Subject: flat stepper motor for our tape feeders

Hello,

We build component tape feeders for placement machines. The feeders stand side by side, so the motor's thickness decides how many fit. We need a small flat two-phase stepper motor with a hollow shaft, 1.8 degrees a step, run open loop. We would take 60,000 a year.

The case may be 10.5 mm thick between its faces, shaft apart, and every tenth below that is useful to us. It may be 31 mm wide; within 4 mm of the mounting wall there is room for 45 mm. Height is 38 mm without the leads, and mass 35 g with them.

The motor sits on a flat wall with a plain clearance hole for the shaft. Two M3 screws come through the wall, 34 mm apart and in line with the shaft. The shaft is 4 h7, stands 11.5 mm out in front and 4.5 mm behind, takes a 4 H7 pinion slid on by hand, and passes a 2 mm probe. Our socket is 60 mm from where the leads leave the case and takes a four-way PH plug, 2 mm pitch, in the order A+, A-, B+, B-. Fitters do tug the leads.

It must hold 16 mN·m without time limit at 0.5 A a phase, losing no more than 1.75 W when cold. It must drive 8 mN·m at up to 1,000 rpm from our current-regulating driver on 12 to 24 V. The pinion puts 5 N across the front end of the shaft. The hall is dry and clean, 15 to 40 °C. Insulation should be class B.

This is a middle-priced product: cost matters, but thickness comes first. We assume you have the usual motor maker's shop: machining, presses, moulding, casting, grinding, sintering, winding, plating and electronics assembly, with trade suppliers for catalogue parts.

Regards,
Feeder development

---

**What 10.5 mm has to hold**

The motor holds its torque all shift, so 0.5 A in both phases is the thermal case. The mechanical case is 5 N at the shaft's front end. Everything else is a fight for thickness.

First, the kind of stepper. A claw-pole motor is cheap and flat, but 1.8° needs 50 pole pairs. On a rotor about 17 mm across that is 100 poles of 0.53 mm, too fine to magnetise and to bend claws for. A coarser one would need gears, which cost thickness. A hybrid gets its fine step from stamped teeth, so I take that: 50 rotor teeth, 7.2° apart, and a quarter pitch per step.

Next, the frame. A cup round the stator would use the whole 31 mm width for a 1.5 mm wall and do nothing magnetic. I let the stator be the middle of the case, between two shallow plates. The iron is a 32.99 mm circle with flats 28 mm apart. Each plate has a 33 mm spigot that laps 1 mm over the corner arcs, and a land 3 mm from its outer face. The stack is 3.5 mm, so the motor is 3 + 3.5 + 3 = 9.5 mm. The plates are 4 mm high and leave a 1.5 mm seam, so the screws clamp iron and the plates never meet.

**Sixteen millinewton-metres from 3.5 mm of iron**

The stator has eight poles, 45° apart. That is 6.25 tooth pitches, so changing phase moves the rotor a quarter pitch. Each pole has six teeth and 42 turns. With four coils to a phase, 16 mN·m needs a flux swing per pole of 0.016 / (√2 × 50 × 168 × 0.5) = 2.7 µWb. The teeth facing one pole on both rotor discs come to 2 × 6 × 0.47 × 1.4 = 7.9 mm², so the swing is 0.34 T. That is reasonable across a 0.06 mm air gap. My estimate is 17.7 mN·m nominal, to be tested.

The rotor is two discs of four 0.35 mm sheets with an axially magnetised neodymium ring between them. The magnet is only 0.6 mm thick. Another 0.7 mm would cost each disc one of its four sheets. With 0.05 mm of bond on each side the rotor is exactly as long as the stator.

The wire is 0.15 mm copper, nine turns in each of four layers and six in a fifth. A full fifth layer would make 45 turns and lose exactly 1.75 W, so wire tolerance could take a motor over the limit. With 42 turns four coils take 3.36 m, so R = 0.0172 × 3.36 / 0.0177 = 3.27 Ω, and both phases lose 2 × 0.5² × 3.27 = 1.63 W. At 115 °C copper has 1.37 times that resistance, so at the same current the loss grows to 2.23 W. The case has about 0.0028 m² of surface. At 12 W/m²K it rises 2.23 / (12 × 0.0028) = 66 K, to about 106 °C in a 40 °C hall. The coils run hotter than that, so whether they stay within 130 °C has to be tested. A bare case above 100 °C also burns the hand of a fitter who touches it. The feeder's wall must therefore be metal and draw heat from the front plate; how much wall keeps the case below the burn threshold has to be worked out, and tested in a full row of feeders with every motor holding, and may cost the customer a thicker one.

At 1,000 rpm a phase needs 1.63 V for resistance, about 2.1 V for 0.8 mH at 833 Hz, and about 2.6 V against the rotor's own voltage. Even added plainly that is 6.3 V, so 12 V is enough.

All laminations are M270-35A from progressive dies. Half-sheared pegs lock each sheet into the next. The rotor's grooves lie a quarter pitch off its pegs, so a disc turned face for face stands half a pitch from its mate. One die serves both.

**Bearings sunk into the rotor**

Plain bushes need running clearance, which would come off a 0.06 mm air gap. I use two shielded MR74 ball bearings, 4 × 7 × 2.5 mm. Their centres are 5.75 mm apart, and the load hangs 13.25 mm ahead of the front one. The rear bearing sees 5 × 13.25 / 5.75 = 11.5 N and the front one 16.5 N, against a static rating of the order of 100 N.

With flat rotor faces the column of lips, bearings, spacers, rotor and washer would be 10.15 mm. That fits, but every tenth less is useful to the customer. So the outermost sheet in front and the outer two behind are open rings of 10.6 mm bore, and the spacers and the end of the rear bearing lie inside them. The column becomes 0.5 + 2.5 + 0.2 + 2.85 + 0.2 + 2.5 + 0.25 + 0.5 = 9.5 mm. One open sheet behind would leave only 0.10 mm to the bearing, and nothing with the thinnest spacer.

The shaft is 303 stainless, because a magnetic one would bridge the two discs. Each disc is pressed on a ground seat against a 0.7 mm wide collar, so the press never loads the magnet. At the least interference, 0.007 mm, the contact pressure for this tube and hub is about 0.007 / 5 × 200,000 / 2.9 = 97 MPa. The shorter hub then holds 0.15 × 97 × π × 5 × 0.7 × 2.5 = 400 N·mm, 25 times the motor's torque. A brass ring centres the magnet on the collar.

A wave washer behind the rear bearing preloads both with about 1.5 N. The rear spacer is picked from 0.1 to 0.4 mm to suit the gauged stack and bearings.

**Plates that set the air gap**

At 60,000 a year the plates are die-cast A380, with 2° draft outside and 6° inside. Zinc would raise their estimated 8.6 g to 21 g and the motor past 35 g. Spigot, land and bearing seat are turned in one chucking, since they alone centre the rotor in the stator.

The front plate has two tapped ears, 40.4 mm over all and 3.3 mm thick. The spigot cut leaves 3.0 mm at their roots, one M3 diameter of metal. Four M2 × 8 countersunk screws enter from the rear, sunk 0.6 mm. They stop 0.9 mm short of the mounting face and have 2.1 mm in the front plate's thread.

**Wires without added height**

Two PA6 insulators line the slots and wall in the coils. Posts in the corners hold the links between coils away from the rotor. The walls stand 1.65 mm above the iron and clear the film on each plate's floor by 0.15 mm.

A terminal board laid over the coils would add 1.05 mm with its lead tips and bring the motor to 10.55 mm, over the limit. I draw one side of the case out into an arch of 18.6 mm radius instead, and put the board beside the winding. Two pegs of the rear insulator are heat-staked over it. The leads' tips come up through four holes and the coil ends lie on pads, so all eight joints are soldered from the rear.

The leads are potted in a moulded bush. The plates squeeze its ribs, and the draft of both plates wedges its flange and foot against the stator, so a tug goes into the case and not the solder. The leads change places just before the plug to give the customer's order.

**Building it**

The stator stack is ground in bore and arcs, painted, insulated, wound and bonded. The potted bush and the board follow. The rotor is pressed and bonded, its teeth are ground true to the journals, then spacers and bearings go on. The rear plate lies pocket upward with film and washer in view. Stator, rotor and front plate are lowered in, and the motor is turned over for its screws. It is magnetised once closed, so the rotor draws no iron dust while it is ground and assembled. In service the whole motor is changed: two screws and a plug.

**Against the customer's list**

- Thickness 10.5 mm: met, 9.5 mm.
- Case width 31 mm: met, 28 mm. Ears within 45 mm and 4 mm: met, 40.4 and 3.3 mm.
- Height 38 mm: met, 34 mm to the top of the bush.
- Mass 35 g: met, 30 g.
- Wall, M3 screws at 34 mm, shaft ends and pinion fit: met, save that the wall must also cool the motor. The shaft stands out 11.5 mm in front and 4.5 mm behind, and its ends are 4 h7, so a 4 H7 pinion has 0 to 0.024 mm of play. With no register on the wall, the screws alone place the pinion.
- 2 mm probe: met, 2.5 mm bore.
- Socket at 60 mm: met, with little slack. The shortest lead has a little over 60 mm outside the bush, and the plug adds nearly 7 mm. Plug order: met.
- 1.8° step: met by the tooth count.
- 16 mN·m holding: missed on a hot motor without the wall's cooling, and to be tested with it. The cold estimate has 1.7 mN·m in hand, but the magnet loses about 0.12% per kelvin, so from 20 to 106 °C the estimate falls to 17.7 × (1 − 0.0012 × 86) = 15.9 mN·m.
- 1.75 W cold: met by the sum, and to be tested. The nominal is 1.63 W. Wire at the thin end of its tolerance, 0.147 mm, has (0.15 / 0.147)² = 1.04 times the resistance, and the motor then loses 1.70 W.
- 8 mN·m at 1,000 rpm: to be tested.
- 5 N on the shaft: met for the bearings' load; the rotor's shift in the 0.06 mm gap is to be tested.
- Class B at 40 °C, and tugs on the leads: to be tested.
- Cost: not costed.

Weak spots I accept: the seam under the arch is open, so only the bearings are shielded from dust. A rearward push on the shaft beyond the preload moves it 0.13 mm until the washer is flat. The 0.5 mm liners, the thinnest our moulding machine fills, leave the slots lightly filled. The two liners stop 0.2 mm apart at mid-stack, where paint and enamel do the insulating.

The model that follows doesn't yet count on the wall for cooling. I release no motor until that is settled.

design.py (build123d, millimetres) builds the pieces and their assembly, and ends with product, the parts list, where each made piece names the folder of its shop programs. Its other words: bodies: what moves as one, the first standing still; joins: how the copies of a body hold; joints: a tree, each at 0 in the pose drawn; flexible: thin and springy; cables: drawn only; order: each copy with the way it comes from, and how far; show: about six seconds of the product at work; stands: false if it is held, hung or bolted down; mounted: what a wall, door or bench holds; set: formed after fitting; part_of: the larger machine; in_place: wound, tied or threaded where it sits; yearly: how many are made in a year; spec: the ratings, loads, sizes and flows of such a product; drives: what moves each axis; tools: tool points with their payload.

FILE: design.py
"""Ultra-flat 28 mm two-phase hybrid stepper motor, 1.8 degrees a step, with a hollow shaft."""
from math import cos, radians, sin, tan

from build123d import *


# In the motor's own frame z runs along the shaft from the front face, and y points to the arch.
WIDTH = 28
LENGTH = 9.5

# Plates
ARCH_R = 18.6
FOOT_R = 2
SHOULDER_R = 1.2
PLATE_H = 4
LAND_H = 3  # the stator bears here
PARTING_H = 3.05  # the widest line of a plate; the gate lies just above the land, and is turned away with its stock
FRONT_CHAMFER, REAR_CHAMFER = 0.2, 0.3
OUTER_DRAFT = 2
INNER_DRAFT = 6
STOCK = 0.4  # cast on for turning
FLOOR = 1.1
FLOOR_R = 0.5
POCKET_APOTHEM = 13  # at the rim
BAY_W = 13.2  # room under the arch for the wire joints
BAY_Y = 17.1
BAY_CORNER = (2.1, 1)
POCKET_CORNER_R = 1
BOSS_D = 9.6
LIP_D = 6.2
LIP_T = 0.5
SPIGOT_D = 33
LEAD_IN = 0.3
NOTCH_W = 6.5
EAR_SPAN = 40.4
EAR_W = 8
EAR_R = 2
EAR_T = 3.3
EAR_PITCH = 34
EAR_THREAD, EAR_THREAD_PITCH = 3, 0.5
EAR_CSK_D = 3.3

# Case screws, ISO 7046 M2 x 8
SCREW_PCD = 32
SCREW_D = 2
SCREW_PITCH = 0.4
SCREW_L = 8
SCREW_HEAD_D = 3.8
SCREW_HEAD_RIM = 0.2
SCREW_SUNK = 0.6
SCREW_HOLE_D = 2.2
SCREW_CBORE_D = 4
SCREW_CSK_D = 2.5
SCREW_RELIEF_D = 2.6
SCREW_TURNS = (30, 5, 25, 55)  # where each cross comes to rest
RECESS_SPAN, RECESS_WING, RECESS_DEPTH = 2.2, 0.6, 1.1
CBORE_DEPTH = SCREW_SUNK + SCREW_HEAD_RIM - (SCREW_CBORE_D - SCREW_HEAD_D) / 2

# Laminations, interlocked in the die
SHEET = 0.35
STATOR_SHEETS = 10
STACK = STATOR_SHEETS * SHEET
STATOR_D = SPIGOT_D - 0.01
STATOR_BORE = 17
POLES = 8
POLE_W = 2.6
POLE_TEETH = 6
SHOE_R = 9.6
YOKE_APOTHEM = 12.4
SLOT_R = 0.3
SCREW_NOTCH_D = 2.4
TEETH = 50
TOOTH_ANGLE = 360 / TEETH
GROOVE_W = 0.6
GROOVE_DEPTH = 0.45
SLOT_MOUTH = 0.9
LOCK_D = 1
LOCK_H = 0.2
LOCK_GRIP = 0.03  # each peg is this much larger than its pit
STATOR_LOCK_R, STATOR_LOCK_ANGLE = 14.7, 32

# Rotor
AIR_GAP = 0.06
ROTOR_D = STATOR_BORE - 2 * AIR_GAP
DISC_SHEETS = 4
FRONT_RINGS, REAR_RINGS = 1, 2  # open sheets, which let the bearings into the rotor's faces
RECESS_D = 10.6
ROTOR_LOCK_R = 6.6
MAGNET_D, MAGNET_BORE, MAGNET_T = 15, 9.5, 0.6  # thin, so that both discs lie wholly in the stator and the teeth don't saturate
HUB_BORE = 5  # reamed H7; it passes clear over the journals

# Shaft
JOURNAL_D = 4  # js5, a light push in the bearings
SHAFT_D = JOURNAL_D - 0.01  # both ends, 4 h7: the bearings and a 4 H7 pinion slide on
SHAFT_BORE = 2.5
SHAFT_FRONT = 11.5
SHAFT_REAR = 4.5
SHAFT_CHAMFER = 0.3
BORE_CHAMFER = 0.1
JOURNAL_RUN_IN = 0.2
ROTOR_SEAT_D = HUB_BORE + 0.02  # ground s5: this press fit carries the torque
SEAT_LEAD, SEAT_LEAD_ANGLE = 0.15, 30
COLLAR_D = 6.5  # each disc is pressed home against it, so the press never loads the magnet
CENTRING_D, CENTRING_BORE = MAGNET_BORE - 0.1, COLLAR_D + 0.1
SPACER_D, SPACER_BORE, SPACER_T = 4.9, 4.1, 0.2
REAR_SPACERS = (0.1, SPACER_T, 0.3, 0.4)  # one is picked to the gauged stack and bearings, to set the washer's height

# Ball bearing MR74ZZ and its wave washer
BEARING_D, BEARING_W = 7, 2.5
INNER_RING_D, OUTER_RING_BORE = 4.8, 6.3
WAVE_D, WAVE_BORE, WAVE_T = 6.9, 5.4, 0.12
WAVES, WAVE_FREE = 2, 0.55  # pressed flat by a push on the shaft it bears about 800 MPa, and springs back
WAVE_H = 0.25  # as fitted; it preloads from 0.15 to 0.45

# Insulators and coils, heights from the face of the stack
LINER = 0.5  # a thin-wall moulding machine would fill 0.35; this one fills no less
LINER_PLAY = 0.05
LINING = LINER + LINER_PLAY + 0.03  # from the iron to the wire, with the draft
ROOT_R = 0.2
SLEEVE_H = 1.65
WALL_H = 1.65  # the outer wall, the guards and the posts stand above the coils and their links
POST_D, POST_R = 0.8, 12.1  # a post in each corner of the wall holds the links out from the bore
WEB_W, WEB_L = 1.1, 1.5  # carries a post
NEEDLE_GAP = 1.2
NEEDLE_R = 11.8  # each slot is free to here, so that the needle can spread the turns along the pole
MOULD_DRAFT = 0.5
WIRE_D = 0.18  # 0.15 wire over its enamel and bond coat
COIL_BUILD = 5 * WIRE_D  # four layers of nine turns and a fifth of six
COIL_EDGE_R = 0.3
CORE_W, CORE_H = POLE_W + 2 * LINING, STACK + 2 * LINER
COIL_Y0, COIL_Y1 = SHOE_R + LINING, YOKE_APOTHEM - LINING

# Self-adhesive film on the floor of each plate, between the winding and the case
FILM_T = 0.1
FILM_APOTHEM, FILM_BORE, FILM_R = 12.1, 11.4, 1
TONGUE_W, TONGUE_Y = 7, 16.3

# Terminal board, with all eight joints on its open rear face
BOARD_W, BOARD_T = 11.4, 0.8
BOARD_Y0, BOARD_Y1 = 12.45, 16.35
BOARD_CORNER = 1.5
TERMINAL_PITCH, PAD_W = 1.5, 1.1
COIL_PAD_Y, COIL_PAD_L = 13.6, 1.2
LEAD_HOLE_Y, LEAD_HOLE_D = 15.3, 0.7

# The board's seat on the rear insulator
PEG_PITCH, PEG_Y = 8.4, 13.6
PEG_D, PEG_HOLE_D = 1, 1.2
PEG_HEAD_D, PEG_HEAD_H = 1.8, 0.25
SHELF_W, SHELF_CHAMFER = 10.2, 0.2
SHELF_Y = WIDTH / 2 + LINER_PLAY + LINER
SKIRT_W, SKIRT_H = 5.6, 1.6  # covers the edge of the iron beside the leads' bare tips
WIRE_NOTCH_W = 0.5  # the winder parks each end of a phase in one

# Lead bush and leads, 26 AWG
BUSH_W, BUSH_DEPTH = 6.2, 4.15
BUSH_Y = 16.5  # the inner end of its body
BUSH_TOP = 20
BUSH_R, BUSH_EDGE_R = 0.6, 0.25
MOUTH_W, MOUTH_T, MOUTH_DEPTH, MOUTH_R = 4.8, 1.5, 0.5, 0.2
CRUSH = 0.04  # by which the plates squeeze the ribs and the flange's edges
RIB_D, RIB_L = 0.8, 1.4
RIB_PITCH, SIDE_RIB_Y = 3.6, 3.15
FLANGE_W, FLANGE_H, FLANGE_LAP, FLANGE_R = 8, 3.45, 1, 0.3
FLANGE_Y = BAY_Y - FLANGE_LAP * tan(radians(INNER_DRAFT)) + CRUSH  # it wedges on the draft of both bays
FOOT_T = 1.1  # a channel that stands on the stator, astride the skirt
LEAD_D = 1
LEAD_PITCH = LEAD_D + 0.02
LEAD_SLOT = LEAD_D + 0.1
TIP_D, TIP_PROUD = 0.48, 0.25  # a lead's tinned core, and how far it stands out of the board
STRIPPED_Y = 16.2
WELL_W, WELL_DEPTH = 1.8, 2.3
LOOP_CENTRE, LOOP_R, LOOP_ANGLE = (24, 27.5), 21, 150  # the leads, about 70 long, bow over to the plug

# Plug, JST PHR-4
PLUG_W, PLUG_T, PLUG_L, PLUG_PITCH = 9.8, 4.5, 6.85, 2
LEAD_WAYS = (4, 2, 1, 3)  # of the blue, yellow, red and orange lead: ways 1 to 4 are A+, A-, B+, B
CROSS_FROM, CROSS_TO = 90, 135  # the leads change places between these angles of their bow
CROSS_LIFTS = (1.2, 0, -1.2, 0)  # blue and red pass on either side of the others
PLUG_COLLAR, PLUG_STEP = 1, 0.6
PLUG_LEAD_HOLE, PLUG_PIN_HOLE = (1.4, 1.8, 2), (0.8, 0.8, 3)

# Places along the shaft
STACK_TOP = LAND_H + STACK
DISC_T = DISC_SHEETS * SHEET
COLLAR_FRONT, COLLAR_REAR = LAND_H + DISC_T, STACK_TOP - DISC_T
MAGNET_Z = (LENGTH - MAGNET_T) / 2  # with a bond line of 0.05 on each face
REAR_BEARING_Z = LENGTH - LIP_T - WAVE_H - BEARING_W
SHOULDER_FRONT, SHOULDER_REAR = LIP_T + BEARING_W + SPACER_T, REAR_BEARING_Z - SPACER_T  # they space the bearings, whatever the discs measure
BOARD_Z = STACK_TOP + LINER
LEAD_Z = BOARD_Z - LEAD_PITCH / 2  # the leads run in under the board and turn up through it

BASE = (Align.CENTER, Align.CENTER, Align.MIN)
ABOVE = (Align.CENTER, Align.MIN)


def polar(r, angle):
    return r * cos(radians(angle)), r * sin(radians(angle))


def row(pitch):
    """Four places in a row, centred."""
    return [(k - 1.5) * pitch for k in range(4)]


SCREW_ANGLES = [45 + 90 * k for k in range(4)]
SCREWS = [polar(SCREW_PCD / 2, a) for a in SCREW_ANGLES]
EARS = [(-EAR_PITCH / 2, 0), (EAR_PITCH / 2, 0)]
PEGS = [(-PEG_PITCH / 2, PEG_Y), (PEG_PITCH / 2, PEG_Y)]
POLE_ANGLES = [360 / POLES * k for k in range(POLES)]
SLOT_ANGLES = [a + 180 / POLES for a in POLE_ANGLES]
STATOR_GROOVES = [a + (k - (POLE_TEETH - 2) / 2) * TOOTH_ANGLE for a in POLE_ANGLES for k in range(POLE_TEETH - 1)]
STATOR_LOCKS = [polar(STATOR_LOCK_R, STATOR_LOCK_ANGLE + 90 * k) for k in range(4)]
# The grooves lie a quarter pitch off the interlocks, so a disc turned face for face stands half a pitch off its mate.
ROTOR_GROOVES = [(k + 0.25) * TOOTH_ANGLE for k in range(TEETH)]
ROTOR_LOCKS = [polar(ROTOR_LOCK_R, 90 * k) for k in range(4)]


# ---------------------------------------------------------------- plates

def plate_outline(ears=False):
    """A square with one side drawn out into an arch."""
    with BuildSketch() as outline:
        Circle(ARCH_R)
        Rectangle(WIDTH, ARCH_R + 1, align=ABOVE, mode=Mode.INTERSECT)
        Rectangle(WIDTH, WIDTH / 2, align=(Align.CENTER, Align.MAX))
        fillet(outline.vertices().group_by(Axis.Y)[0], FOOT_R)
        fillet(outline.vertices().filter_by(lambda v: v.Y > 1 and abs(v.X) > 1), SHOULDER_R)
        if ears:
            RectangleRounded(EAR_SPAN, EAR_W, EAR_R)
            fillet(outline.vertices().filter_by(lambda v: abs(abs(v.X) - WIDTH / 2) + abs(abs(v.Y) - EAR_W / 2) < 1e-3), EAR_R)
    return outline.sketch


def octagon(apothem):
    with BuildSketch() as shape:
        RegularPolygon(apothem, POLES, major_radius=False, rotation=180 / POLES)
    return shape.sketch


def coil_pocket():
    """The room for the coil ends, and the bay under the arch."""
    x, (dx, dy) = BAY_W / 2, BAY_CORNER
    with BuildPart() as pocket:
        with BuildSketch(Plane.XY.offset(PLATE_H)) as rim:
            add(octagon(POCKET_APOTHEM))
            Polygon((x, 0), (x, BAY_Y - dy), (x - dx, BAY_Y), (dx - x, BAY_Y), (-x, BAY_Y - dy), (-x, 0), align=None)
            fillet(rim.vertices(), POCKET_CORNER_R)
        extrude(amount=FLOOR - PLATE_H, taper=INNER_DRAFT)
        with BuildSketch(Plane.XY.offset(FLOOR)):
            Circle(BOSS_D / 2 + (LAND_H - FLOOR) * tan(radians(INNER_DRAFT)))
        extrude(amount=LAND_H + STOCK - FLOOR, taper=INNER_DRAFT, mode=Mode.SUBTRACT)
        fillet(pocket.edges().group_by(Axis.Z)[0], FLOOR_R)
    return pocket.part


def plate_skin(ears=False, stock=0.0):
    """The outside of a plate from its parting line to its face."""
    with BuildPart() as skin:
        with BuildSketch(Plane.XY.offset(PARTING_H)):
            add(plate_outline(ears))
        extrude(amount=-PARTING_H - stock, taper=OUTER_DRAFT)
        chamfer(skin.edges().group_by(Axis.Z)[0], (FRONT_CHAMFER if ears else REAR_CHAMFER) + stock)
    return skin.part


def plate_casting(skin):
    """A plate as die-cast, with stock on the land, in the spigot and in the bearing seat."""
    with BuildPart() as casting:
        add(skin)
        with BuildSketch(Plane.XY.offset(PARTING_H)):
            add(plate_outline())
        extrude(amount=PLATE_H - PARTING_H, taper=OUTER_DRAFT)
        with BuildSketch(Plane.XY.offset(LAND_H + STOCK)):
            Circle(SPIGOT_D / 2 - STOCK)
        extrude(amount=1, taper=-INNER_DRAFT, mode=Mode.SUBTRACT)
        add(coil_pocket(), mode=Mode.SUBTRACT)
        with BuildSketch(Plane.XY.offset(LAND_H + STOCK)):
            Circle(BEARING_D / 2 - STOCK)
        extrude(amount=-LAND_H - 1, taper=INNER_DRAFT, mode=Mode.SUBTRACT)
        with BuildSketch(Plane.XY.offset(LAND_H)):  # the rim stands clear of the screws
            with Locations(*SCREWS):
                Circle(SCREW_RELIEF_D / 2)
        extrude(amount=PLATE_H - LAND_H, taper=-INNER_DRAFT, mode=Mode.SUBTRACT)
    return casting.part


def front_casting(skin):
    with BuildPart() as casting:
        with BuildSketch(Plane.XY.offset(PARTING_H)):  # the backs of the ears, with their edges broken
            RectangleRounded(EAR_SPAN, EAR_W, EAR_R)
        extrude(amount=EAR_T - PARTING_H, taper=45)
        Box(WIDTH - 2 * STOCK, 2 * EAR_W, LENGTH, mode=Mode.SUBTRACT)
        add(plate_casting(skin))
    return casting.part


def rear_casting():
    with BuildPart() as casting:
        add(plate_casting(plate_skin()))
        with BuildSketch(Plane.XY.offset(FLOOR)):  # notch for the lead bush
            with Locations((0, BAY_Y - 1)):
                Rectangle(NOTCH_W, 4, align=ABOVE)
        extrude(amount=PLATE_H, taper=-OUTER_DRAFT, mode=Mode.SUBTRACT)
    return casting.part


def turned_seats():
    """Spigot, land, bearing seat and lip: one chucking, so the air gap is even."""
    spigot, seat, lip = SPIGOT_D / 2, BEARING_D / 2, LIP_D / 2
    with BuildPart() as seats:
        with BuildSketch(Plane.XZ):
            Polygon((0, 0), (lip, 0), (lip, LIP_T), (seat, LIP_T), (seat, LAND_H - LEAD_IN), (seat + LEAD_IN, LAND_H), (spigot, LAND_H),
                    (spigot, PLATE_H - LEAD_IN), (spigot + LEAD_IN, PLATE_H), (0, PLATE_H), align=None)
        revolve(axis=Axis.Z)
    return seats.part


def make_front_plate():
    with BuildPart() as plate:
        add(front_casting(plate_skin(ears=True)))
        add(turned_seats(), mode=Mode.SUBTRACT)
        with Locations(*[Plane((x, y, 0), z_dir=(0, 0, -1)) for x, y in SCREWS]):
            CounterSinkHole(SCREW_D / 2, SCREW_CSK_D / 2, counter_sink_angle=90)
        with Locations(*[Plane((x, y, 0), z_dir=(0, 0, -1)) for x, y in EARS]):  # M3, for the host machine's screws
            CounterSinkHole(EAR_THREAD / 2, EAR_CSK_D / 2, counter_sink_angle=90)
    return plate.part


def make_rear_plate():
    with BuildPart() as plate:
        add(rear_casting())
        add(turned_seats(), mode=Mode.SUBTRACT)
        with Locations(*[Plane((x, y, CBORE_DEPTH), z_dir=(0, 0, -1)) for x, y in SCREWS]):
            CounterSinkHole(SCREW_HOLE_D / 2, SCREW_CBORE_D / 2, counter_sink_angle=90)
    return plate.part


# ---------------------------------------------------------------- laminations

def winding_slots(inset=0.0):
    """The eight slots between the poles, or what is left of them inside a lining."""
    with BuildSketch() as slots:
        add(octagon(YOKE_APOTHEM - inset))
        Circle(SHOE_R + inset, mode=Mode.SUBTRACT)
        with PolarLocations(SHOE_R, POLES):
            Rectangle(SHOE_R, POLE_W + 2 * inset, mode=Mode.SUBTRACT)
        fillet(slots.vertices(), max(SLOT_R - inset, ROOT_R))
    return slots.sketch


def slot_mouths(width=SLOT_MOUTH):
    with BuildSketch() as mouths:
        with PolarLocations(SHOE_R, POLES, start_angle=SLOT_ANGLES[0]):
            Rectangle(3, width)
    return mouths.sketch


def stator_outline():
    with BuildSketch() as sheet:
        Circle(STATOR_D / 2)
        Rectangle(WIDTH, WIDTH, mode=Mode.INTERSECT)
        with Locations(*SCREWS):
            Circle(SCREW_NOTCH_D / 2, mode=Mode.SUBTRACT)
        Circle(STATOR_BORE / 2, mode=Mode.SUBTRACT)
        add(winding_slots(), mode=Mode.SUBTRACT)
        add(slot_mouths(), mode=Mode.SUBTRACT)
        with Locations(*[Pos(polar(STATOR_BORE / 2, a)) * Rot(0, 0, a) for a in STATOR_GROOVES]):
            SlotOverall(2 * GROOVE_DEPTH, GROOVE_W, mode=Mode.SUBTRACT)
    return sheet.sketch


def rotor_outline(bore):
    with BuildSketch() as sheet:
        Circle(ROTOR_D / 2)
        with PolarLocations(ROTOR_D / 2, TEETH, start_angle=ROTOR_GROOVES[0]):
            SlotOverall(2 * GROOVE_DEPTH, GROOVE_W, mode=Mode.SUBTRACT)
        Circle(bore / 2, mode=Mode.SUBTRACT)
    return sheet.sketch


def lamination(outline, locks, last=False):
    """A sheet with half-sheared pegs that grip in the next; the last sheet of a stack has holes for them instead."""
    with BuildPart() as sheet:
        extrude(outline, SHEET)
        with Locations(*locks):
            Cylinder((LOCK_D - LOCK_GRIP) / 2, SHEET if last else LOCK_H, align=BASE, mode=Mode.SUBTRACT)
        if not last:
            with Locations(*[(x, y, SHEET) for x, y in locks]):
                Cylinder(LOCK_D / 2, LOCK_H, align=BASE)
    return sheet.part


def make_stator_sheet():
    return lamination(stator_outline(), STATOR_LOCKS)


def make_stator_end_sheet():
    return lamination(stator_outline(), STATOR_LOCKS, last=True)


def make_rotor_sheet():
    return lamination(rotor_outline(HUB_BORE), ROTOR_LOCKS)


def make_rotor_ring():
    return lamination(rotor_outline(RECESS_D), ROTOR_LOCKS)


def make_rotor_end_ring():
    return lamination(rotor_outline(RECESS_D), ROTOR_LOCKS, last=True)


# ---------------------------------------------------------------- rotor and bearings

def shaft_side(collar, shoulder, bearing_face, way):
    """What is ground on one side of the collar, outward from it: the disc's seat, its lead-in, the shoulder and the journal."""
    seat, journal = ROTOR_SEAT_D / 2, JOURNAL_D / 2
    return [(COLLAR_D / 2, collar), (seat, collar), (seat, shoulder - way * SEAT_LEAD), (seat - SEAT_LEAD * tan(radians(SEAT_LEAD_ANGLE)), shoulder),
            (journal, shoulder), (journal, bearing_face), (SHAFT_D / 2, bearing_face + way * JOURNAL_RUN_IN)]


FRONT_SIDE = shaft_side(COLLAR_FRONT, SHOULDER_FRONT, LIP_T, -1)
REAR_SIDE = shaft_side(COLLAR_REAR, SHOULDER_REAR, REAR_BEARING_Z + BEARING_W, 1)


def make_shaft():
    r, bore, front, rear = SHAFT_D / 2, SHAFT_BORE / 2, -SHAFT_FRONT, LENGTH + SHAFT_REAR
    with BuildPart() as shaft:
        with BuildSketch(Plane.XZ):
            Polygon((bore + BORE_CHAMFER, front), (r - SHAFT_CHAMFER, front), (r, front + SHAFT_CHAMFER), *FRONT_SIDE[::-1], *REAR_SIDE,
                    (r, rear - SHAFT_CHAMFER), (r - SHAFT_CHAMFER, rear), (bore + BORE_CHAMFER, rear),
                    (bore, rear - BORE_CHAMFER), (bore, front + BORE_CHAMFER), align=None)
        revolve(axis=Axis.Z)
    return shaft.part


def ring(outside, bore, thickness, edge=0.0):
    with BuildPart() as part:
        with BuildSketch():
            Circle(outside / 2)
            Circle(bore / 2, mode=Mode.SUBTRACT)
        extrude(amount=thickness)
        if edge:
            chamfer(part.edges().filter_by(GeomType.CIRCLE), edge)
    return part.part


def make_magnet():
    return ring(MAGNET_D, MAGNET_BORE, MAGNET_T, 0.1)


def make_centring_ring():
    """Centres the magnet on the shaft's collar."""
    return ring(CENTRING_D, CENTRING_BORE, MAGNET_T)


def make_spacer():
    return ring(SPACER_D, SPACER_BORE, SPACER_T)


def make_bearing_inner_ring():
    return ring(INNER_RING_D, JOURNAL_D, BEARING_W, 0.08)


def make_bearing_outer_ring():
    """With its balls and two pressed shields."""
    with BuildPart() as outer:
        add(ring(BEARING_D, INNER_RING_D + 0.1, BEARING_W, 0.1))
        for face in (Plane.XY, Plane.XY.offset(BEARING_W).reverse()):
            with BuildSketch(face):
                Circle(OUTER_RING_BORE / 2)
            extrude(amount=0.08, mode=Mode.SUBTRACT)
            with BuildSketch(face):
                Circle(OUTER_RING_BORE / 2 - 0.1)
                Circle(OUTER_RING_BORE / 2 - 0.3, mode=Mode.SUBTRACT)
            extrude(amount=0.2, mode=Mode.SUBTRACT)
    return outer.part


def make_wave_washer():
    """At its working height."""
    wave = (WAVE_H - WAVE_T) / 2
    rims = [Edge.make_spline([(*polar(d / 2, a), wave + wave * cos(radians(WAVES * a))) for a in range(0, 360, 10)], periodic=True) for d in (WAVE_BORE, WAVE_D)]
    with BuildPart() as washer:
        extrude(Face.make_surface_from_curves(*rims), amount=WAVE_T, dir=(0, 0, 1))
    return washer.part


def make_screw():
    head, shank = SCREW_HEAD_D / 2, SCREW_D / 2
    with BuildPart() as screw:
        with BuildSketch(Plane.XZ):
            Polygon((0, 0), (0, -SCREW_L), (shank - 0.2, -SCREW_L), (shank, 0.2 - SCREW_L), (shank, shank - head - SCREW_HEAD_RIM),
                    (head, -SCREW_HEAD_RIM), (head, 0), align=None)
        revolve(axis=Axis.Z)
        for wing in (Plane.XZ, Plane.YZ):  # cross recess, type H
            with BuildSketch(wing):
                Polygon((-RECESS_SPAN / 2, 0), (-RECESS_WING / 2, -RECESS_DEPTH), (RECESS_WING / 2, -RECESS_DEPTH), (RECESS_SPAN / 2, 0), align=None)
            extrude(amount=RECESS_WING / 2, both=True, mode=Mode.SUBTRACT)
        with BuildSketch():
            Rectangle(RECESS_SPAN / 2, RECESS_SPAN / 2, rotation=45)
        extrude(amount=-RECESS_DEPTH, taper=15, mode=Mode.SUBTRACT)
    return screw.part


# ---------------------------------------------------------------- winding

def wire_post():
    """A post on a web that reaches in from a corner of the wall, both flat where the needle passes; x runs outward."""
    with BuildPart() as post:
        with BuildSketch():
            with Locations(((WEB_L - WEB_W) / 2, 0)):
                SlotOverall(WEB_L, WEB_W)
        extrude(amount=LINER, taper=MOULD_DRAFT)
        with BuildSketch(Plane.XY.offset(LINER)):
            Circle(POST_D / 2)
        extrude(amount=WALL_H - LINER, taper=MOULD_DRAFT)
        fillet(post.edges().filter_by(Plane.XY).filter_by(lambda e: e.geom_type == GeomType.CIRCLE and e.radius < POST_D / 2 + 0.01), ROOT_R / 2)
        split(bisect_by=Plane(Pos(NEEDLE_R - POST_R, 0) * Rot(0, 90 + MOULD_DRAFT, 0)))
    return post.part


def insulator_half():
    """Lines the slots nearly to the middle of the stack, caps the poles and walls the winding in; z = 0 is the face of the stack."""
    outside, inside = YOKE_APOTHEM - LINER_PLAY, SHOE_R + LINER_PLAY
    with BuildPart() as half:
        extrude(octagon(outside), WALL_H, taper=MOULD_DRAFT)
        with BuildSketch(Plane.XY.offset(LINER)):
            add(octagon(outside - LINER))
        extrude(amount=WALL_H, taper=-MOULD_DRAFT, mode=Mode.SUBTRACT)
        with BuildSketch(Plane.XY.offset(LINER)):  # guards at the pole shoes
            Circle(inside + LINER)
        extrude(amount=WALL_H - LINER, taper=MOULD_DRAFT)
        fillet(half.edges().filter_by_position(Axis.Z, LINER - 0.01, LINER + 0.01).filter_by(Plane.XY), ROOT_R)
        with BuildSketch():
            Circle(inside)
        extrude(amount=WALL_H, taper=-MOULD_DRAFT, mode=Mode.SUBTRACT)
        extrude(winding_slots(LINER_PLAY), -SLEEVE_H, taper=MOULD_DRAFT)
        for opening in (winding_slots(LINING), slot_mouths(NEEDLE_GAP)):
            extrude(opening, WALL_H, taper=-MOULD_DRAFT, mode=Mode.SUBTRACT)
            extrude(opening, -SLEEVE_H, taper=-MOULD_DRAFT, mode=Mode.SUBTRACT)
        with PolarLocations(POST_R, POLES, start_angle=SLOT_ANGLES[0]):
            add(wire_post())
    return half.part


def make_front_insulator():
    return insulator_half()


def rear_insulator_blank(peg_h):
    """The rear half also has a shelf with two pegs for the terminal board, a skirt over the edge of the iron, and notches for the wire's ends."""
    wall = YOKE_APOTHEM - LINER_PLAY - LINER / 2
    with BuildPart() as insulator:
        with BuildSketch() as shelf:
            with Locations((0, wall)):
                Rectangle(SHELF_W, SHELF_Y - wall, align=ABOVE)
            fillet(shelf.vertices().group_by(Axis.Y)[-1], SLOT_R)
        extrude(amount=LINER)
        chamfer(insulator.edges().group_by(Axis.Z)[-1].sort_by(Axis.Y)[-1], SHELF_CHAMFER)
        with BuildSketch():
            with Locations((0, SHELF_Y - LINER)):
                Rectangle(SKIRT_W, LINER, align=ABOVE)
        extrude(amount=-SKIRT_H, taper=MOULD_DRAFT)
        add(insulator_half())
        with BuildSketch(Plane.XY.offset(LINER + BOARD_T)):
            with Locations(*[(x, wall) for x in row(TERMINAL_PITCH)]):
                Rectangle(WIRE_NOTCH_W, 2 * LINER)
        extrude(amount=WALL_H, taper=-INNER_DRAFT, mode=Mode.SUBTRACT)
        with Locations(*[(x, y, LINER) for x, y in PEGS]):
            Cylinder(PEG_D / 2, peg_h, align=BASE)
        roots = insulator.edges().filter_by(Plane.XY).filter_by_position(Axis.Z, LINER - 0.01, LINER + 0.01)
        fillet(roots.filter_by(lambda e: e.geom_type == GeomType.CIRCLE and abs(e.radius - PEG_D / 2) < 1e-3), (PEG_HOLE_D - PEG_D) / 2)
    return insulator.part


def make_rear_insulator():
    with BuildPart() as insulator:
        add(rear_insulator_blank(BOARD_T))
        with Locations(*[(x, y, LINER + BOARD_T) for x, y in PEGS]):  # heat-staked over the board
            Cylinder(PEG_HEAD_D / 2, PEG_HEAD_H, align=BASE)
    return insulator.part


def make_coil():
    """Needle-wound on its pole; z runs outward along the pole."""
    with BuildPart() as coil:
        with BuildSketch():
            RectangleRounded(CORE_W + 2 * COIL_BUILD, CORE_H + 2 * COIL_BUILD, COIL_BUILD)
            Rectangle(CORE_W, CORE_H, mode=Mode.SUBTRACT)
        extrude(amount=COIL_Y1 - COIL_Y0)
        fillet(coil.edges().filter_by(Plane.XY), COIL_EDGE_R)
    return coil.part


def make_film():
    """Its tongue covers the solder joints of the board."""
    with BuildPart() as film:
        with BuildSketch() as outline:
            add(octagon(FILM_APOTHEM))
            Rectangle(TONGUE_W, TONGUE_Y, align=ABOVE)
            fillet(outline.vertices(), FILM_R)
            Circle(FILM_BORE / 2, mode=Mode.SUBTRACT)
        extrude(amount=FILM_T)
    return film.part


def make_terminal_board():
    with BuildPart() as board:
        with BuildSketch() as outline:
            with Locations((0, BOARD_Y0)):
                Rectangle(BOARD_W, BOARD_Y1 - BOARD_Y0, align=ABOVE)
            chamfer(outline.vertices().group_by(Axis.Y)[-1], BOARD_CORNER)
        extrude(amount=BOARD_T)
        with Locations(*PEGS):
            Hole(PEG_HOLE_D / 2)
        with Locations(*[(x, LEAD_HOLE_Y) for x in row(TERMINAL_PITCH)]):
            Hole(LEAD_HOLE_D / 2)
    return board.part


def round_leads(width, height, draft=MOULD_DRAFT):
    """A slot round the four leads, from that height in the bush down to its inner end."""
    with BuildPart() as slot:
        with BuildSketch(Plane.XY.offset(height)):
            with Locations((0, LEAD_Z - PLATE_H)):
                SlotCenterToCenter(3 * LEAD_PITCH, width)
        extrude(amount=-height, taper=-draft)
    return slot.part


def lead_way():
    """A slot that keeps the leads side by side, and a well for the resin that holds them."""
    with BuildPart() as way:
        add(round_leads(LEAD_SLOT, BUSH_TOP - BUSH_Y - MOUTH_DEPTH))
        add(round_leads(WELL_W, WELL_DEPTH))
    return way.part


def make_potting():
    """A pull on the leads goes through it to the floor of the well, and through the flange to both plates."""
    with BuildPart() as resin:
        add(round_leads(WELL_W, WELL_DEPTH))
        add(round_leads(LEAD_D, WELL_DEPTH, draft=0), mode=Mode.SUBTRACT)
    return resin.part


def crush_ribs():
    """One on each side and two behind, out of sight in the rear plate's notch."""
    floor = LENGTH - PLATE_H - FLOOR
    side = NOTCH_W / 2 + (floor - SIDE_RIB_Y) * tan(radians(OUTER_DRAFT))
    with BuildSketch() as ribs:
        for way in (-1, 1):
            with Locations((way * (side + CRUSH - RIB_D / 2), SIDE_RIB_Y), (way * RIB_PITCH / 2, floor + CRUSH - RIB_D / 2)):
                Circle(RIB_D / 2)
    return ribs.sketch


def make_lead_bush():
    """The plates clamp it across, and wedge its flange and foot against the stator, so that the case takes every force on the leads.
    z runs outward along the leads, and y = 0 is the side that lies on the front plate's rim."""
    with BuildPart() as bush:
        with BuildSketch() as flange:
            with Locations((0, -FLANGE_LAP)):
                RectangleRounded(FLANGE_W, FLANGE_H, FLANGE_R, align=ABOVE)
        extrude(amount=FLANGE_Y - BUSH_Y)
        with BuildSketch():  # foot
            add(flange.sketch)
            with Locations((0, FOOT_T - FLANGE_LAP)):
                RectangleRounded(FLANGE_W - 2 * FOOT_T, FLANGE_H, FLANGE_R, align=ABOVE, mode=Mode.SUBTRACT)
        extrude(amount=WIDTH / 2 - BUSH_Y, taper=MOULD_DRAFT)
        with BuildSketch():
            RectangleRounded(BUSH_W, BUSH_DEPTH, BUSH_R, align=ABOVE)
        extrude(amount=BUSH_TOP - BUSH_Y, taper=MOULD_DRAFT)
        fillet(bush.edges().group_by(Axis.Z)[-1], BUSH_EDGE_R)
        extrude(crush_ribs(), RIB_L, taper=MOULD_DRAFT)
        with BuildSketch(Plane.XY.offset(BUSH_TOP - BUSH_Y)):
            with Locations((0, LEAD_Z - PLATE_H)):
                RectangleRounded(MOUTH_W, MOUTH_T, MOUTH_R)
        extrude(amount=-MOUTH_DEPTH, taper=OUTER_DRAFT, mode=Mode.SUBTRACT)
        add(lead_way(), mode=Mode.SUBTRACT)
    return bush.part


def make_plug():
    """JST PHR-4 housing with its crimped contacts; the leads enter at z = 0."""
    with BuildPart() as plug:
        Box(PLUG_W - 2 * PLUG_STEP, PLUG_T - 2 * PLUG_STEP, PLUG_L, align=BASE)
        Box(PLUG_W, PLUG_T, PLUG_COLLAR, align=BASE)
        with Locations(*[(x, (PLUG_T - PLUG_STEP) / 2, 0) for x in row(PLUG_PITCH)[1:3]]):  # keys
            Box(PLUG_STEP, PLUG_STEP, PLUG_L - PLUG_COLLAR, align=BASE)
        with Locations(*[(x, 0, 0) for x in row(PLUG_PITCH)]):
            Box(*PLUG_LEAD_HOLE, align=BASE, mode=Mode.SUBTRACT)
        with Locations(*[(x, 0, PLUG_L - PLUG_PIN_HOLE[2]) for x in row(PLUG_PITCH)]):
            Box(*PLUG_PIN_HOLE, align=BASE, mode=Mode.SUBTRACT)
    return plug.part


# ---------------------------------------------------------------- places

MOTOR = Pos(0, 0, WIDTH / 2) * Rot(90, 0, 0)
FLIP = Rot(0, 180, 0)
BUSH = MOTOR * Plane((0, BUSH_Y, PLATE_H), x_dir=(-1, 0, 0), z_dir=(0, 1, 0)).location


def on_loop(angle, beyond=0):
    """A place on the bow of the leads, where they have turned by that angle; z runs along them."""
    return MOTOR * Pos(*LOOP_CENTRE, LEAD_Z) * Rot(0, 0, -angle) * Pos(-LOOP_R, beyond) * Rot(-90, 0, 0)


PLUG = on_loop(LOOP_ANGLE, 4)


def at(z):
    return MOTOR * Pos(0, 0, z)


def front_disc(k):
    return at(COLLAR_FRONT - k * SHEET) * FLIP


def rear_disc(k):
    return at(COLLAR_REAR + k * SHEET)


# ---------------------------------------------------------------- wiring

def spot(place, point, way):
    """A point of a cable and its direction there, given in the frame of a piece."""
    p = (place * Pos(point)).position
    return ["frame", [round(v, 3) for v in p], [round(v, 3) for v in ((place * Pos(Vector(point) + Vector(way))).position - p).normalized()]]


LEAD_COLOURS = ["#0a6ab8", "#dcbc28", "#cc3038", "#e0601e"]  # blue B-, yellow A-, red A+, orange B+
# Each lead's sweep above the bush: x, height above the shaft, lean in degrees.
LEAD_SWEEPS = [[(-0.2, 27, 13), (2.5, 36, 19)], [(0.9, 27, 14), (3.7, 36, 20)], [(2.1, 27, 16), (5.4, 36, 24)], [(3.3, 27, 20), (7.4, 36, 28)]]


def lead(k):
    x, plug_x, up = row(LEAD_PITCH)[k], row(PLUG_PITCH)[LEAD_WAYS[k] - 1], (0, 1, 0)
    return {"d": LEAD_D, "finish": LEAD_COLOURS[k] + " plastic", "through": [
        spot(MOTOR, (x, STRIPPED_Y, LEAD_Z), up), spot(MOTOR, (x, BUSH_TOP, LEAD_Z), up),
        *[spot(MOTOR, (sx, sy, LEAD_Z), (*polar(1, 90 - lean), 0)) for sx, sy, lean in LEAD_SWEEPS[k]],
        spot(on_loop(CROSS_FROM), (row(1.3 * LEAD_PITCH)[k], CROSS_LIFTS[k], 0), (0, 0, 1)),
        spot(on_loop(CROSS_TO), (plug_x, CROSS_LIFTS[k], 0), (0, 0, 1)),
        spot(PLUG, (plug_x, 0, -3), (0, 0, 1)), spot(PLUG, (plug_x, 0, PLUG_LEAD_HOLE[2]), (0, 0, 1))]}


def lead_tip(k):
    """A lead's tinned core, formed up through its hole in the board."""
    x, rear = row(TERMINAL_PITCH)[k], (0, 0, 1)
    return {"d": TIP_D, "finish": "bright steel", "through": [
        spot(MOTOR, (row(LEAD_PITCH)[k], STRIPPED_Y, LEAD_Z), (0, -1, 0)),
        spot(MOTOR, (x, LEAD_HOLE_Y, BOARD_Z), rear), spot(MOTOR, (x, LEAD_HOLE_Y, BOARD_Z + BOARD_T + TIP_PROUD), rear)]}


# The links are drawn taut from post to post inside the wall: phase A's on the rear insulator, phase B's on the front one.
REAR_LINK_Z = STACK_TOP + LINER + COIL_BUILD + WIRE_D / 2
FRONT_LINK_Z = LENGTH - REAR_LINK_Z
POST_OUT, POST_ASIDE = polar(POST_R, SLOT_ANGLES[0])
LINK_OUT = POST_OUT + (POST_D + WIRE_D) / 2
COIL_MIDDLE = (COIL_Y0 + COIL_Y1) / 2
COIL_FLANK = CORE_W / 2 + COIL_BUILD + WIRE_D / 2


def by_pole(pole, aside, z, way=1, out=COIL_MIDDLE):
    """A point of a link, so far clockwise of that pole's middle; way is -1 where the wire runs anticlockwise."""
    return spot(MOTOR * Rot(0, 0, pole), (out, -aside, z), (0, -way, 0))


def round_post(pole, z, way=1):
    """Behind the post between that pole and the next."""
    return [by_pole(pole, way * POST_ASIDE, z, way, LINK_OUT), by_pole(pole - way * 360 / POLES, -way * POST_ASIDE, z, way, LINK_OUT)]


def from_pad(k):
    """From a coil pad through its notch in the wall."""
    x, inward = row(TERMINAL_PITCH)[k], (0, -1, 0)
    return [spot(MOTOR, (x, COIL_PAD_Y, BOARD_Z + BOARD_T + WIRE_D / 2), inward), spot(MOTOR, (x, COIL_Y1, REAR_LINK_Z), inward)]


def magnet_wire(*through):
    return {"d": WIRE_D, "finish": "copper", "through": list(through)}


def link(pole, z):
    """From one coil to the next of its phase, which is wound the other way round."""
    return magnet_wire(by_pole(pole, POLE_W / 2, z), *round_post(pole, z), *round_post(pole - 45, z), by_pole(pole - 90, -POLE_W / 2, z))


def phase_b_end(k, way):
    """It dips under phase A's wire, round the post and into the flank of its coil."""
    z = BOARD_Z + 2 * WIRE_D
    dip = spot(MOTOR, (way * (COIL_FLANK + WIRE_D), LINK_OUT, REAR_LINK_Z - 2 * WIRE_D), (way, 0, -1))
    return magnet_wire(*from_pad(k), dip, *round_post(90, z, way), by_pole(90 - 45 * way, -way * COIL_FLANK, BOARD_Z, way))

if __name__ == "__main__":
    stator_sheet, rotor_sheet, end_ring, coil, screw = make_stator_sheet(), make_rotor_sheet(), make_rotor_end_ring(), make_coil(), make_screw()
    film, spacer, inner_ring, outer_ring = make_film(), make_spacer(), make_bearing_inner_ring(), make_bearing_outer_ring()
    assembly = Compound(children=[
        MOTOR * make_front_plate(),  # Front plate-1
        at(LENGTH) * FLIP * make_rear_plate(),  # Rear plate-1
        *[at(z) * film for z in (FLOOR, LENGTH - FLOOR - FILM_T)],  # Film
        *[at(LAND_H + k * SHEET) * stator_sheet for k in range(STATOR_SHEETS - 1)],  # Stator sheet
        at(STACK_TOP - SHEET) * make_stator_end_sheet(),  # Stator end sheet-1
        at(LAND_H) * FLIP * make_front_insulator(),  # Front insulator-1
        at(STACK_TOP) * make_rear_insulator(),  # Rear insulator-1
        *[at(LENGTH / 2) * Rot(0, 0, -a) * Pos(0, COIL_Y0, 0) * Rot(-90, 0, 0) * coil for a in POLE_ANGLES],  # Coil
        at(BOARD_Z) * make_terminal_board(),  # Terminal board-1
        BUSH * make_lead_bush(),  # Lead bush-1
        BUSH * make_potting(),  # Potting-1
        MOTOR * make_shaft(),  # Shaft-1
        *[front_disc(k) * rotor_sheet for k in range(DISC_SHEETS - FRONT_RINGS)],  # Rotor sheet
        *[rear_disc(k) * rotor_sheet for k in range(DISC_SHEETS - REAR_RINGS)],  # Rotor sheet
        rear_disc(DISC_SHEETS - 2) * make_rotor_ring(),  # Rotor ring-1
        *[disc(DISC_SHEETS - 1) * end_ring for disc in (front_disc, rear_disc)],  # Rotor end ring
        at(MAGNET_Z) * make_magnet(),  # Magnet-1
        at(MAGNET_Z) * make_centring_ring(),  # Centring ring-1
        *[at(z) * spacer for z in (SHOULDER_FRONT - SPACER_T, SHOULDER_REAR)],  # Spacer
        *[at(z) * inner_ring for z in (LIP_T, REAR_BEARING_Z)],  # Bearing inner ring
        *[at(z) * outer_ring for z in (LIP_T, REAR_BEARING_Z)],  # Bearing outer ring
        at(REAR_BEARING_Z + BEARING_W) * make_wave_washer(),  # Wave washer-1
        *[at(LENGTH - SCREW_SUNK) * Pos(x, y) * Rot(0, 0, turn) * screw for (x, y), turn in zip(SCREWS, SCREW_TURNS)],  # Screw
        PLUG * make_plug(),  # Plug-1
    ])

REAR, FRONT, UP = [0, -1, 0], [0, 1, 0], [0, 0, 1]
AXIS_AT = [0, -LENGTH / 2, WIDTH / 2]
STATOR = [f"Stator sheet-{k}" for k in range(1, STATOR_SHEETS)] + ["Stator end sheet-1"]
FRONT_DISC = ["Rotor sheet-1", "Rotor sheet-2", "Rotor sheet-3", "Rotor end ring-1"]
REAR_DISC = ["Rotor sheet-4", "Rotor sheet-5", "Rotor ring-1", "Rotor end ring-2"]
COILS = [f"Coil-{k + 1}" for k in range(POLES)]
STATOR_IRON = {"material": "electrical steel M270-35A", "finish": "#626366 paint"}
ROTOR_IRON = {"material": "electrical steel M270-35A", "finish": "bright steel"}
BEARING = {"bought": "ball bearing MR74ZZ 4 x 7 x 2.5, shielded, radial play MC4 (8 to 13 um)", "material": "bearing steel 100Cr6", "finish": "bright steel"}


def put(copy, way, travel):
    return {"put": [copy], "from": way, "travel": travel}


def stacked(sheets, way):
    return [{"put": sheets[:1]}, *[put(sheet, way, 3) for sheet in sheets[1:]]]


product = {
    "name": "Ultra-flat 28 mm hybrid stepper motor with hollow shaft",
    "yearly": 60000,
    "pieces": {
        "Front plate": {"folder": "front_plate", "material": "aluminium A380", "finish": "aluminium",
                        "threads": [{"male": False, "d": d, "pitch": pitch, "from": [x, y, 0], "to": [x, y, depth]}
                                    for d, pitch, depth, holes in ((SCREW_D, SCREW_PITCH, LAND_H, SCREWS), (EAR_THREAD, EAR_THREAD_PITCH, LAND_H, EARS)) for x, y in holes]},
        "Rear plate": {"folder": "rear_plate", "material": "aluminium A380", "finish": "aluminium"},
        "Stator sheet": {"folder": "stator_sheet", **STATOR_IRON},
        "Stator end sheet": {"folder": "stator_end_sheet", **STATOR_IRON},
        "Rotor sheet": {"folder": "rotor_sheet", **ROTOR_IRON},
        "Rotor ring": {"folder": "rotor_ring", **ROTOR_IRON},
        "Rotor end ring": {"folder": "rotor_end_ring", **ROTOR_IRON},
        "Shaft": {"folder": "shaft", "material": "stainless steel 303", "finish": "stainless steel"},
        "Spacer": {"folder": "spacer", "material": "brass C260", "finish": "brass"},
        "Centring ring": {"folder": "centring_ring", "material": "brass C260", "finish": "brass"},
        "Film": {"folder": "film", "material": "PET", "finish": "#e6e2d0 plastic"},
        # The insulators' nylon is a heat-stabilised grade for class B, 130 C
        "Front insulator": {"folder": "front_insulator", "material": "PA6", "finish": "white plastic"},
        "Rear insulator": {"folder": "rear_insulator", "material": "PA6", "finish": "white plastic", "set": True},
        "Lead bush": {"folder": "lead_bush", "material": "PA6", "finish": "white plastic"},
        "Terminal board": {"folder": "terminal_board", "material": "FR4", "finish": "green plastic"},
        # Only the wire is bought: the maker's needle winder lays it on the poles
        "Coil": {"bought": "self-bonding enamelled copper wire 0.15, class B, 0.84 m off the spool: 42 turns, 0.5 A, 0.2 W", "material": "copper", "finish": "copper", "grams": 0.14},
        "Potting": {"bought": "epoxy potting resin, 0.01 ml", "material": "epoxy", "finish": "white plastic", "grams": 0.012},
        # It is bought sliced and ground, and is magnetised in the closed motor.
        "Magnet": {"bought": f"ring magnet {MAGNET_D} x {MAGNET_BORE} x {MAGNET_T}, axial, neodymium N35SH", "material": "neodymium magnet", "finish": "nickel", "grams": 0.48},
        "Bearing inner ring": {**BEARING, "grams": 0.1},
        "Bearing outer ring": {**BEARING, "grams": 0.23},
        "Wave washer": {"bought": f"wave spring washer for bearing MR74, {WAVE_D} x {WAVE_BORE} x {WAVE_T}, {WAVES} waves, preset flat, free height {WAVE_FREE}, 1.5 N",
                        "material": "spring steel", "finish": "blackened steel", "grams": 0.014, "flexible": True},
        "Screw": {"bought": "countersunk screw with cross recess ISO 7046 M2 x 8, A2, with thread-locking patch",
                  "material": "stainless steel 304", "finish": "stainless steel", "grams": 0.22,
                  "threads": [{"male": True, "d": SCREW_D, "pitch": SCREW_PITCH, "from": [0, 0, -1.2], "to": [0, 0, -SCREW_L]}]},
        "Plug": {"bought": "JST PHR-4 plug with crimp contacts, 4 ways, 2 mm pitch, 100 V 2 A", "material": "PA6", "finish": "white plastic", "grams": 0.25},
    },
    "bodies": {
        "frame": ["Front plate-1"],
        "rotor": ["Shaft-1", *FRONT_DISC, *REAR_DISC, "Magnet-1", "Centring ring-1", "Spacer-1", "Spacer-2", "Bearing inner ring-1", "Bearing inner ring-2"],
    },
    "joins": [
        *[[a, b, "press"] for stack in (STATOR, FRONT_DISC, REAR_DISC) for a, b in zip(stack, stack[1:])],
        *[[f"Rotor sheet-{k}", "Shaft-1", "press"] for k in range(1, 6)],
        *[[a, b, "glue"] for disc in (FRONT_DISC, REAR_DISC) for a, b in zip(["Magnet-1", *disc], disc)],  # the rotor is bonded through with epoxy
        *[["Centring ring-1", disc[0], "glue"] for disc in (FRONT_DISC, REAR_DISC)],
        ["Bearing inner ring-1", "Shaft-1", "press"], ["Bearing inner ring-2", "Shaft-1", "press"],
        *[[coil, half, "tie"] for coil in COILS for half in ("Front insulator-1", "Rear insulator-1")],
        ["Rear insulator-1", "Terminal board-1", "stake"],
        ["Film-1", "Front plate-1", "glue"], ["Film-2", "Rear plate-1", "glue"], ["Potting-1", "Lead bush-1", "glue"],
        ["Lead bush-1", "Rear plate-1", "clamp"], ["Lead bush-1", "Front plate-1", "clamp"],
    ],
    "joints": [{"name": "rotor", "type": "hinge", "on": "frame", "moves": "rotor", "at": AXIS_AT, "axis": FRONT}],
    # A stepper is rated by what it holds: 16 mN m (17.7 nominal when cold) at 0.5 A, with no overload. Hot, with no wall to cool it, the estimate is 15.9. It is run at half of that.
    "drives": [{"joint": "rotor", "by": ["Stator sheet-2", "Rotor sheet-2"], "rated": 0.016, "peak": 0.016, "speed": 6000, "brake": False}],
    "tools": [{"on": "Shaft-1", "at": [0, SHAFT_FRONT, WIDTH / 2], "payload_kg": 0.5}],
    # Supply: the host machine's driver, two current-regulating H-bridges on 12 to 24 V, through the plug (2 A a way): phase A on ways 1 and 2, phase B on 3 and 4.
    # Phase A, 3.27 ohm, 0.8 mH, 0.5 A: red lead, board, the coils at 12, 3, 6 and 9 o'clock in series, board, yellow lead.
    # Phase B, the same: orange lead, board, the four coils between them in series, board, blue lead.
    # No brake, encoder or sensor; the host stops the motor by ending the pulses or disabling the driver.
    "cables": [
        *[lead(k) for k in range(4)],
        *[lead_tip(k) for k in range(4)],
        magnet_wire(*from_pad(2), spot(MOTOR, (0, COIL_MIDDLE, REAR_LINK_Z), (-1, 0, 0))),
        *[link(pole, REAR_LINK_Z) for pole in (90, 0, -90)],
        magnet_wire(*from_pad(1), by_pole(90, -POLE_W / 2, REAR_LINK_Z, -1), *round_post(90, REAR_LINK_Z, -1), *round_post(135, REAR_LINK_Z, -1),
                    by_pole(180, POLE_W / 2, REAR_LINK_Z, -1)),
        phase_b_end(3, 1), *[link(pole, FRONT_LINK_Z) for pole in (45, -45, -135)], phase_b_end(0, -1),
    ],
    "order": [
        # The leads are potted in the bush on the bench, in a jig that forms their tinned tips to the board's holes.
        {"group": "bush", "steps": [{"put": ["Lead bush-1"]}, {"put": ["Potting-1"], "in_place": "poured"}]},
        {"group": "stator", "steps": [
            *stacked(STATOR, REAR),  # in the die; the stack is then ground in bore and arcs in one holding, painted and gauged
            put("Front insulator-1", FRONT, 5), put("Rear insulator-1", REAR, 5),
            *[{"put": [coil], "in_place": "wound"} for coil in COILS],  # a pulse of current then bonds the turns and links
            put("@bush", UP, 5),
            put("Terminal board-1", REAR, 4)]},  # over the pegs and the leads' tips; staked, and soldered from the rear
        {"group": "front disc", "steps": stacked(FRONT_DISC, FRONT)},  # each disc is stacked in the die, and reamed as one
        {"group": "rear disc", "steps": stacked(REAR_DISC, REAR)},
        {"group": "rotor", "steps": [
            {"put": ["Shaft-1"]}, put("@front disc", FRONT, 18), put("Centring ring-1", REAR, 12), put("Magnet-1", REAR, 12),
            put("@rear disc", REAR, 12),  # the press's nests key in the teeth, and set the discs half a pitch apart
            # Once the epoxy has cured, the teeth are ground true to the journals, washed and oiled.
            put("Spacer-1", FRONT, 17), put("Spacer-2", REAR, 10),
            {"put": ["Bearing inner ring-1", "Bearing outer ring-1"], "from": FRONT, "travel": 17},
            {"put": ["Bearing inner ring-2", "Bearing outer ring-2"], "from": REAR, "travel": 10}]},
        {"group": "cover", "steps": [{"put": ["Front plate-1"]}, put("Film-1", REAR, 5)]},
        # The motor is built up in the rear plate, pocket upward: the greased seat centres and keeps the washer, in plain view.
        {"put": ["Rear plate-1"]}, put("Film-2", FRONT, 5), put("Wave washer-1", FRONT, 5),
        put("@stator", FRONT, 8), put("@rotor", FRONT, 16), put("@cover", FRONT, 18),
        {"put": [f"Screw-{k}" for k in (1, 3, 2, 4)], "from": REAR, "travel": 10},
        put("Plug-1", spot(PLUG, (0, 0, 0), (0, 0, 1))[2], 10),  # over the crimped ends of the leads
    ],
    "show": [
        *[{"move": {"rotor": 45 * k}, "seconds": 0.5} for k in range(1, 5)],
        {"move": {"rotor": 900}, "seconds": 2.5, "steady": True},
        {"move": {"rotor": 0}, "seconds": 1.5},
    ],
    "part_of": "component tape feeder",
    "stands": False, "mounted": ["Front plate-1"],  # by two M3 screws in its ears
    "spec": {"grams": 30, "volts": 1.63, "watts": 1.63, "mates": [["Front plate-1", f"holes {EAR_PITCH}"]],
             "loads": [{"joint": "rotor", "newton_metres": 0.016}],  # held at standstill
             "work": [{"drive": "rotor", "by": "motor", "out": "rotor", "travel": 360, "newtons": 8, "rated": 16}]},  # moved, in N mm
}
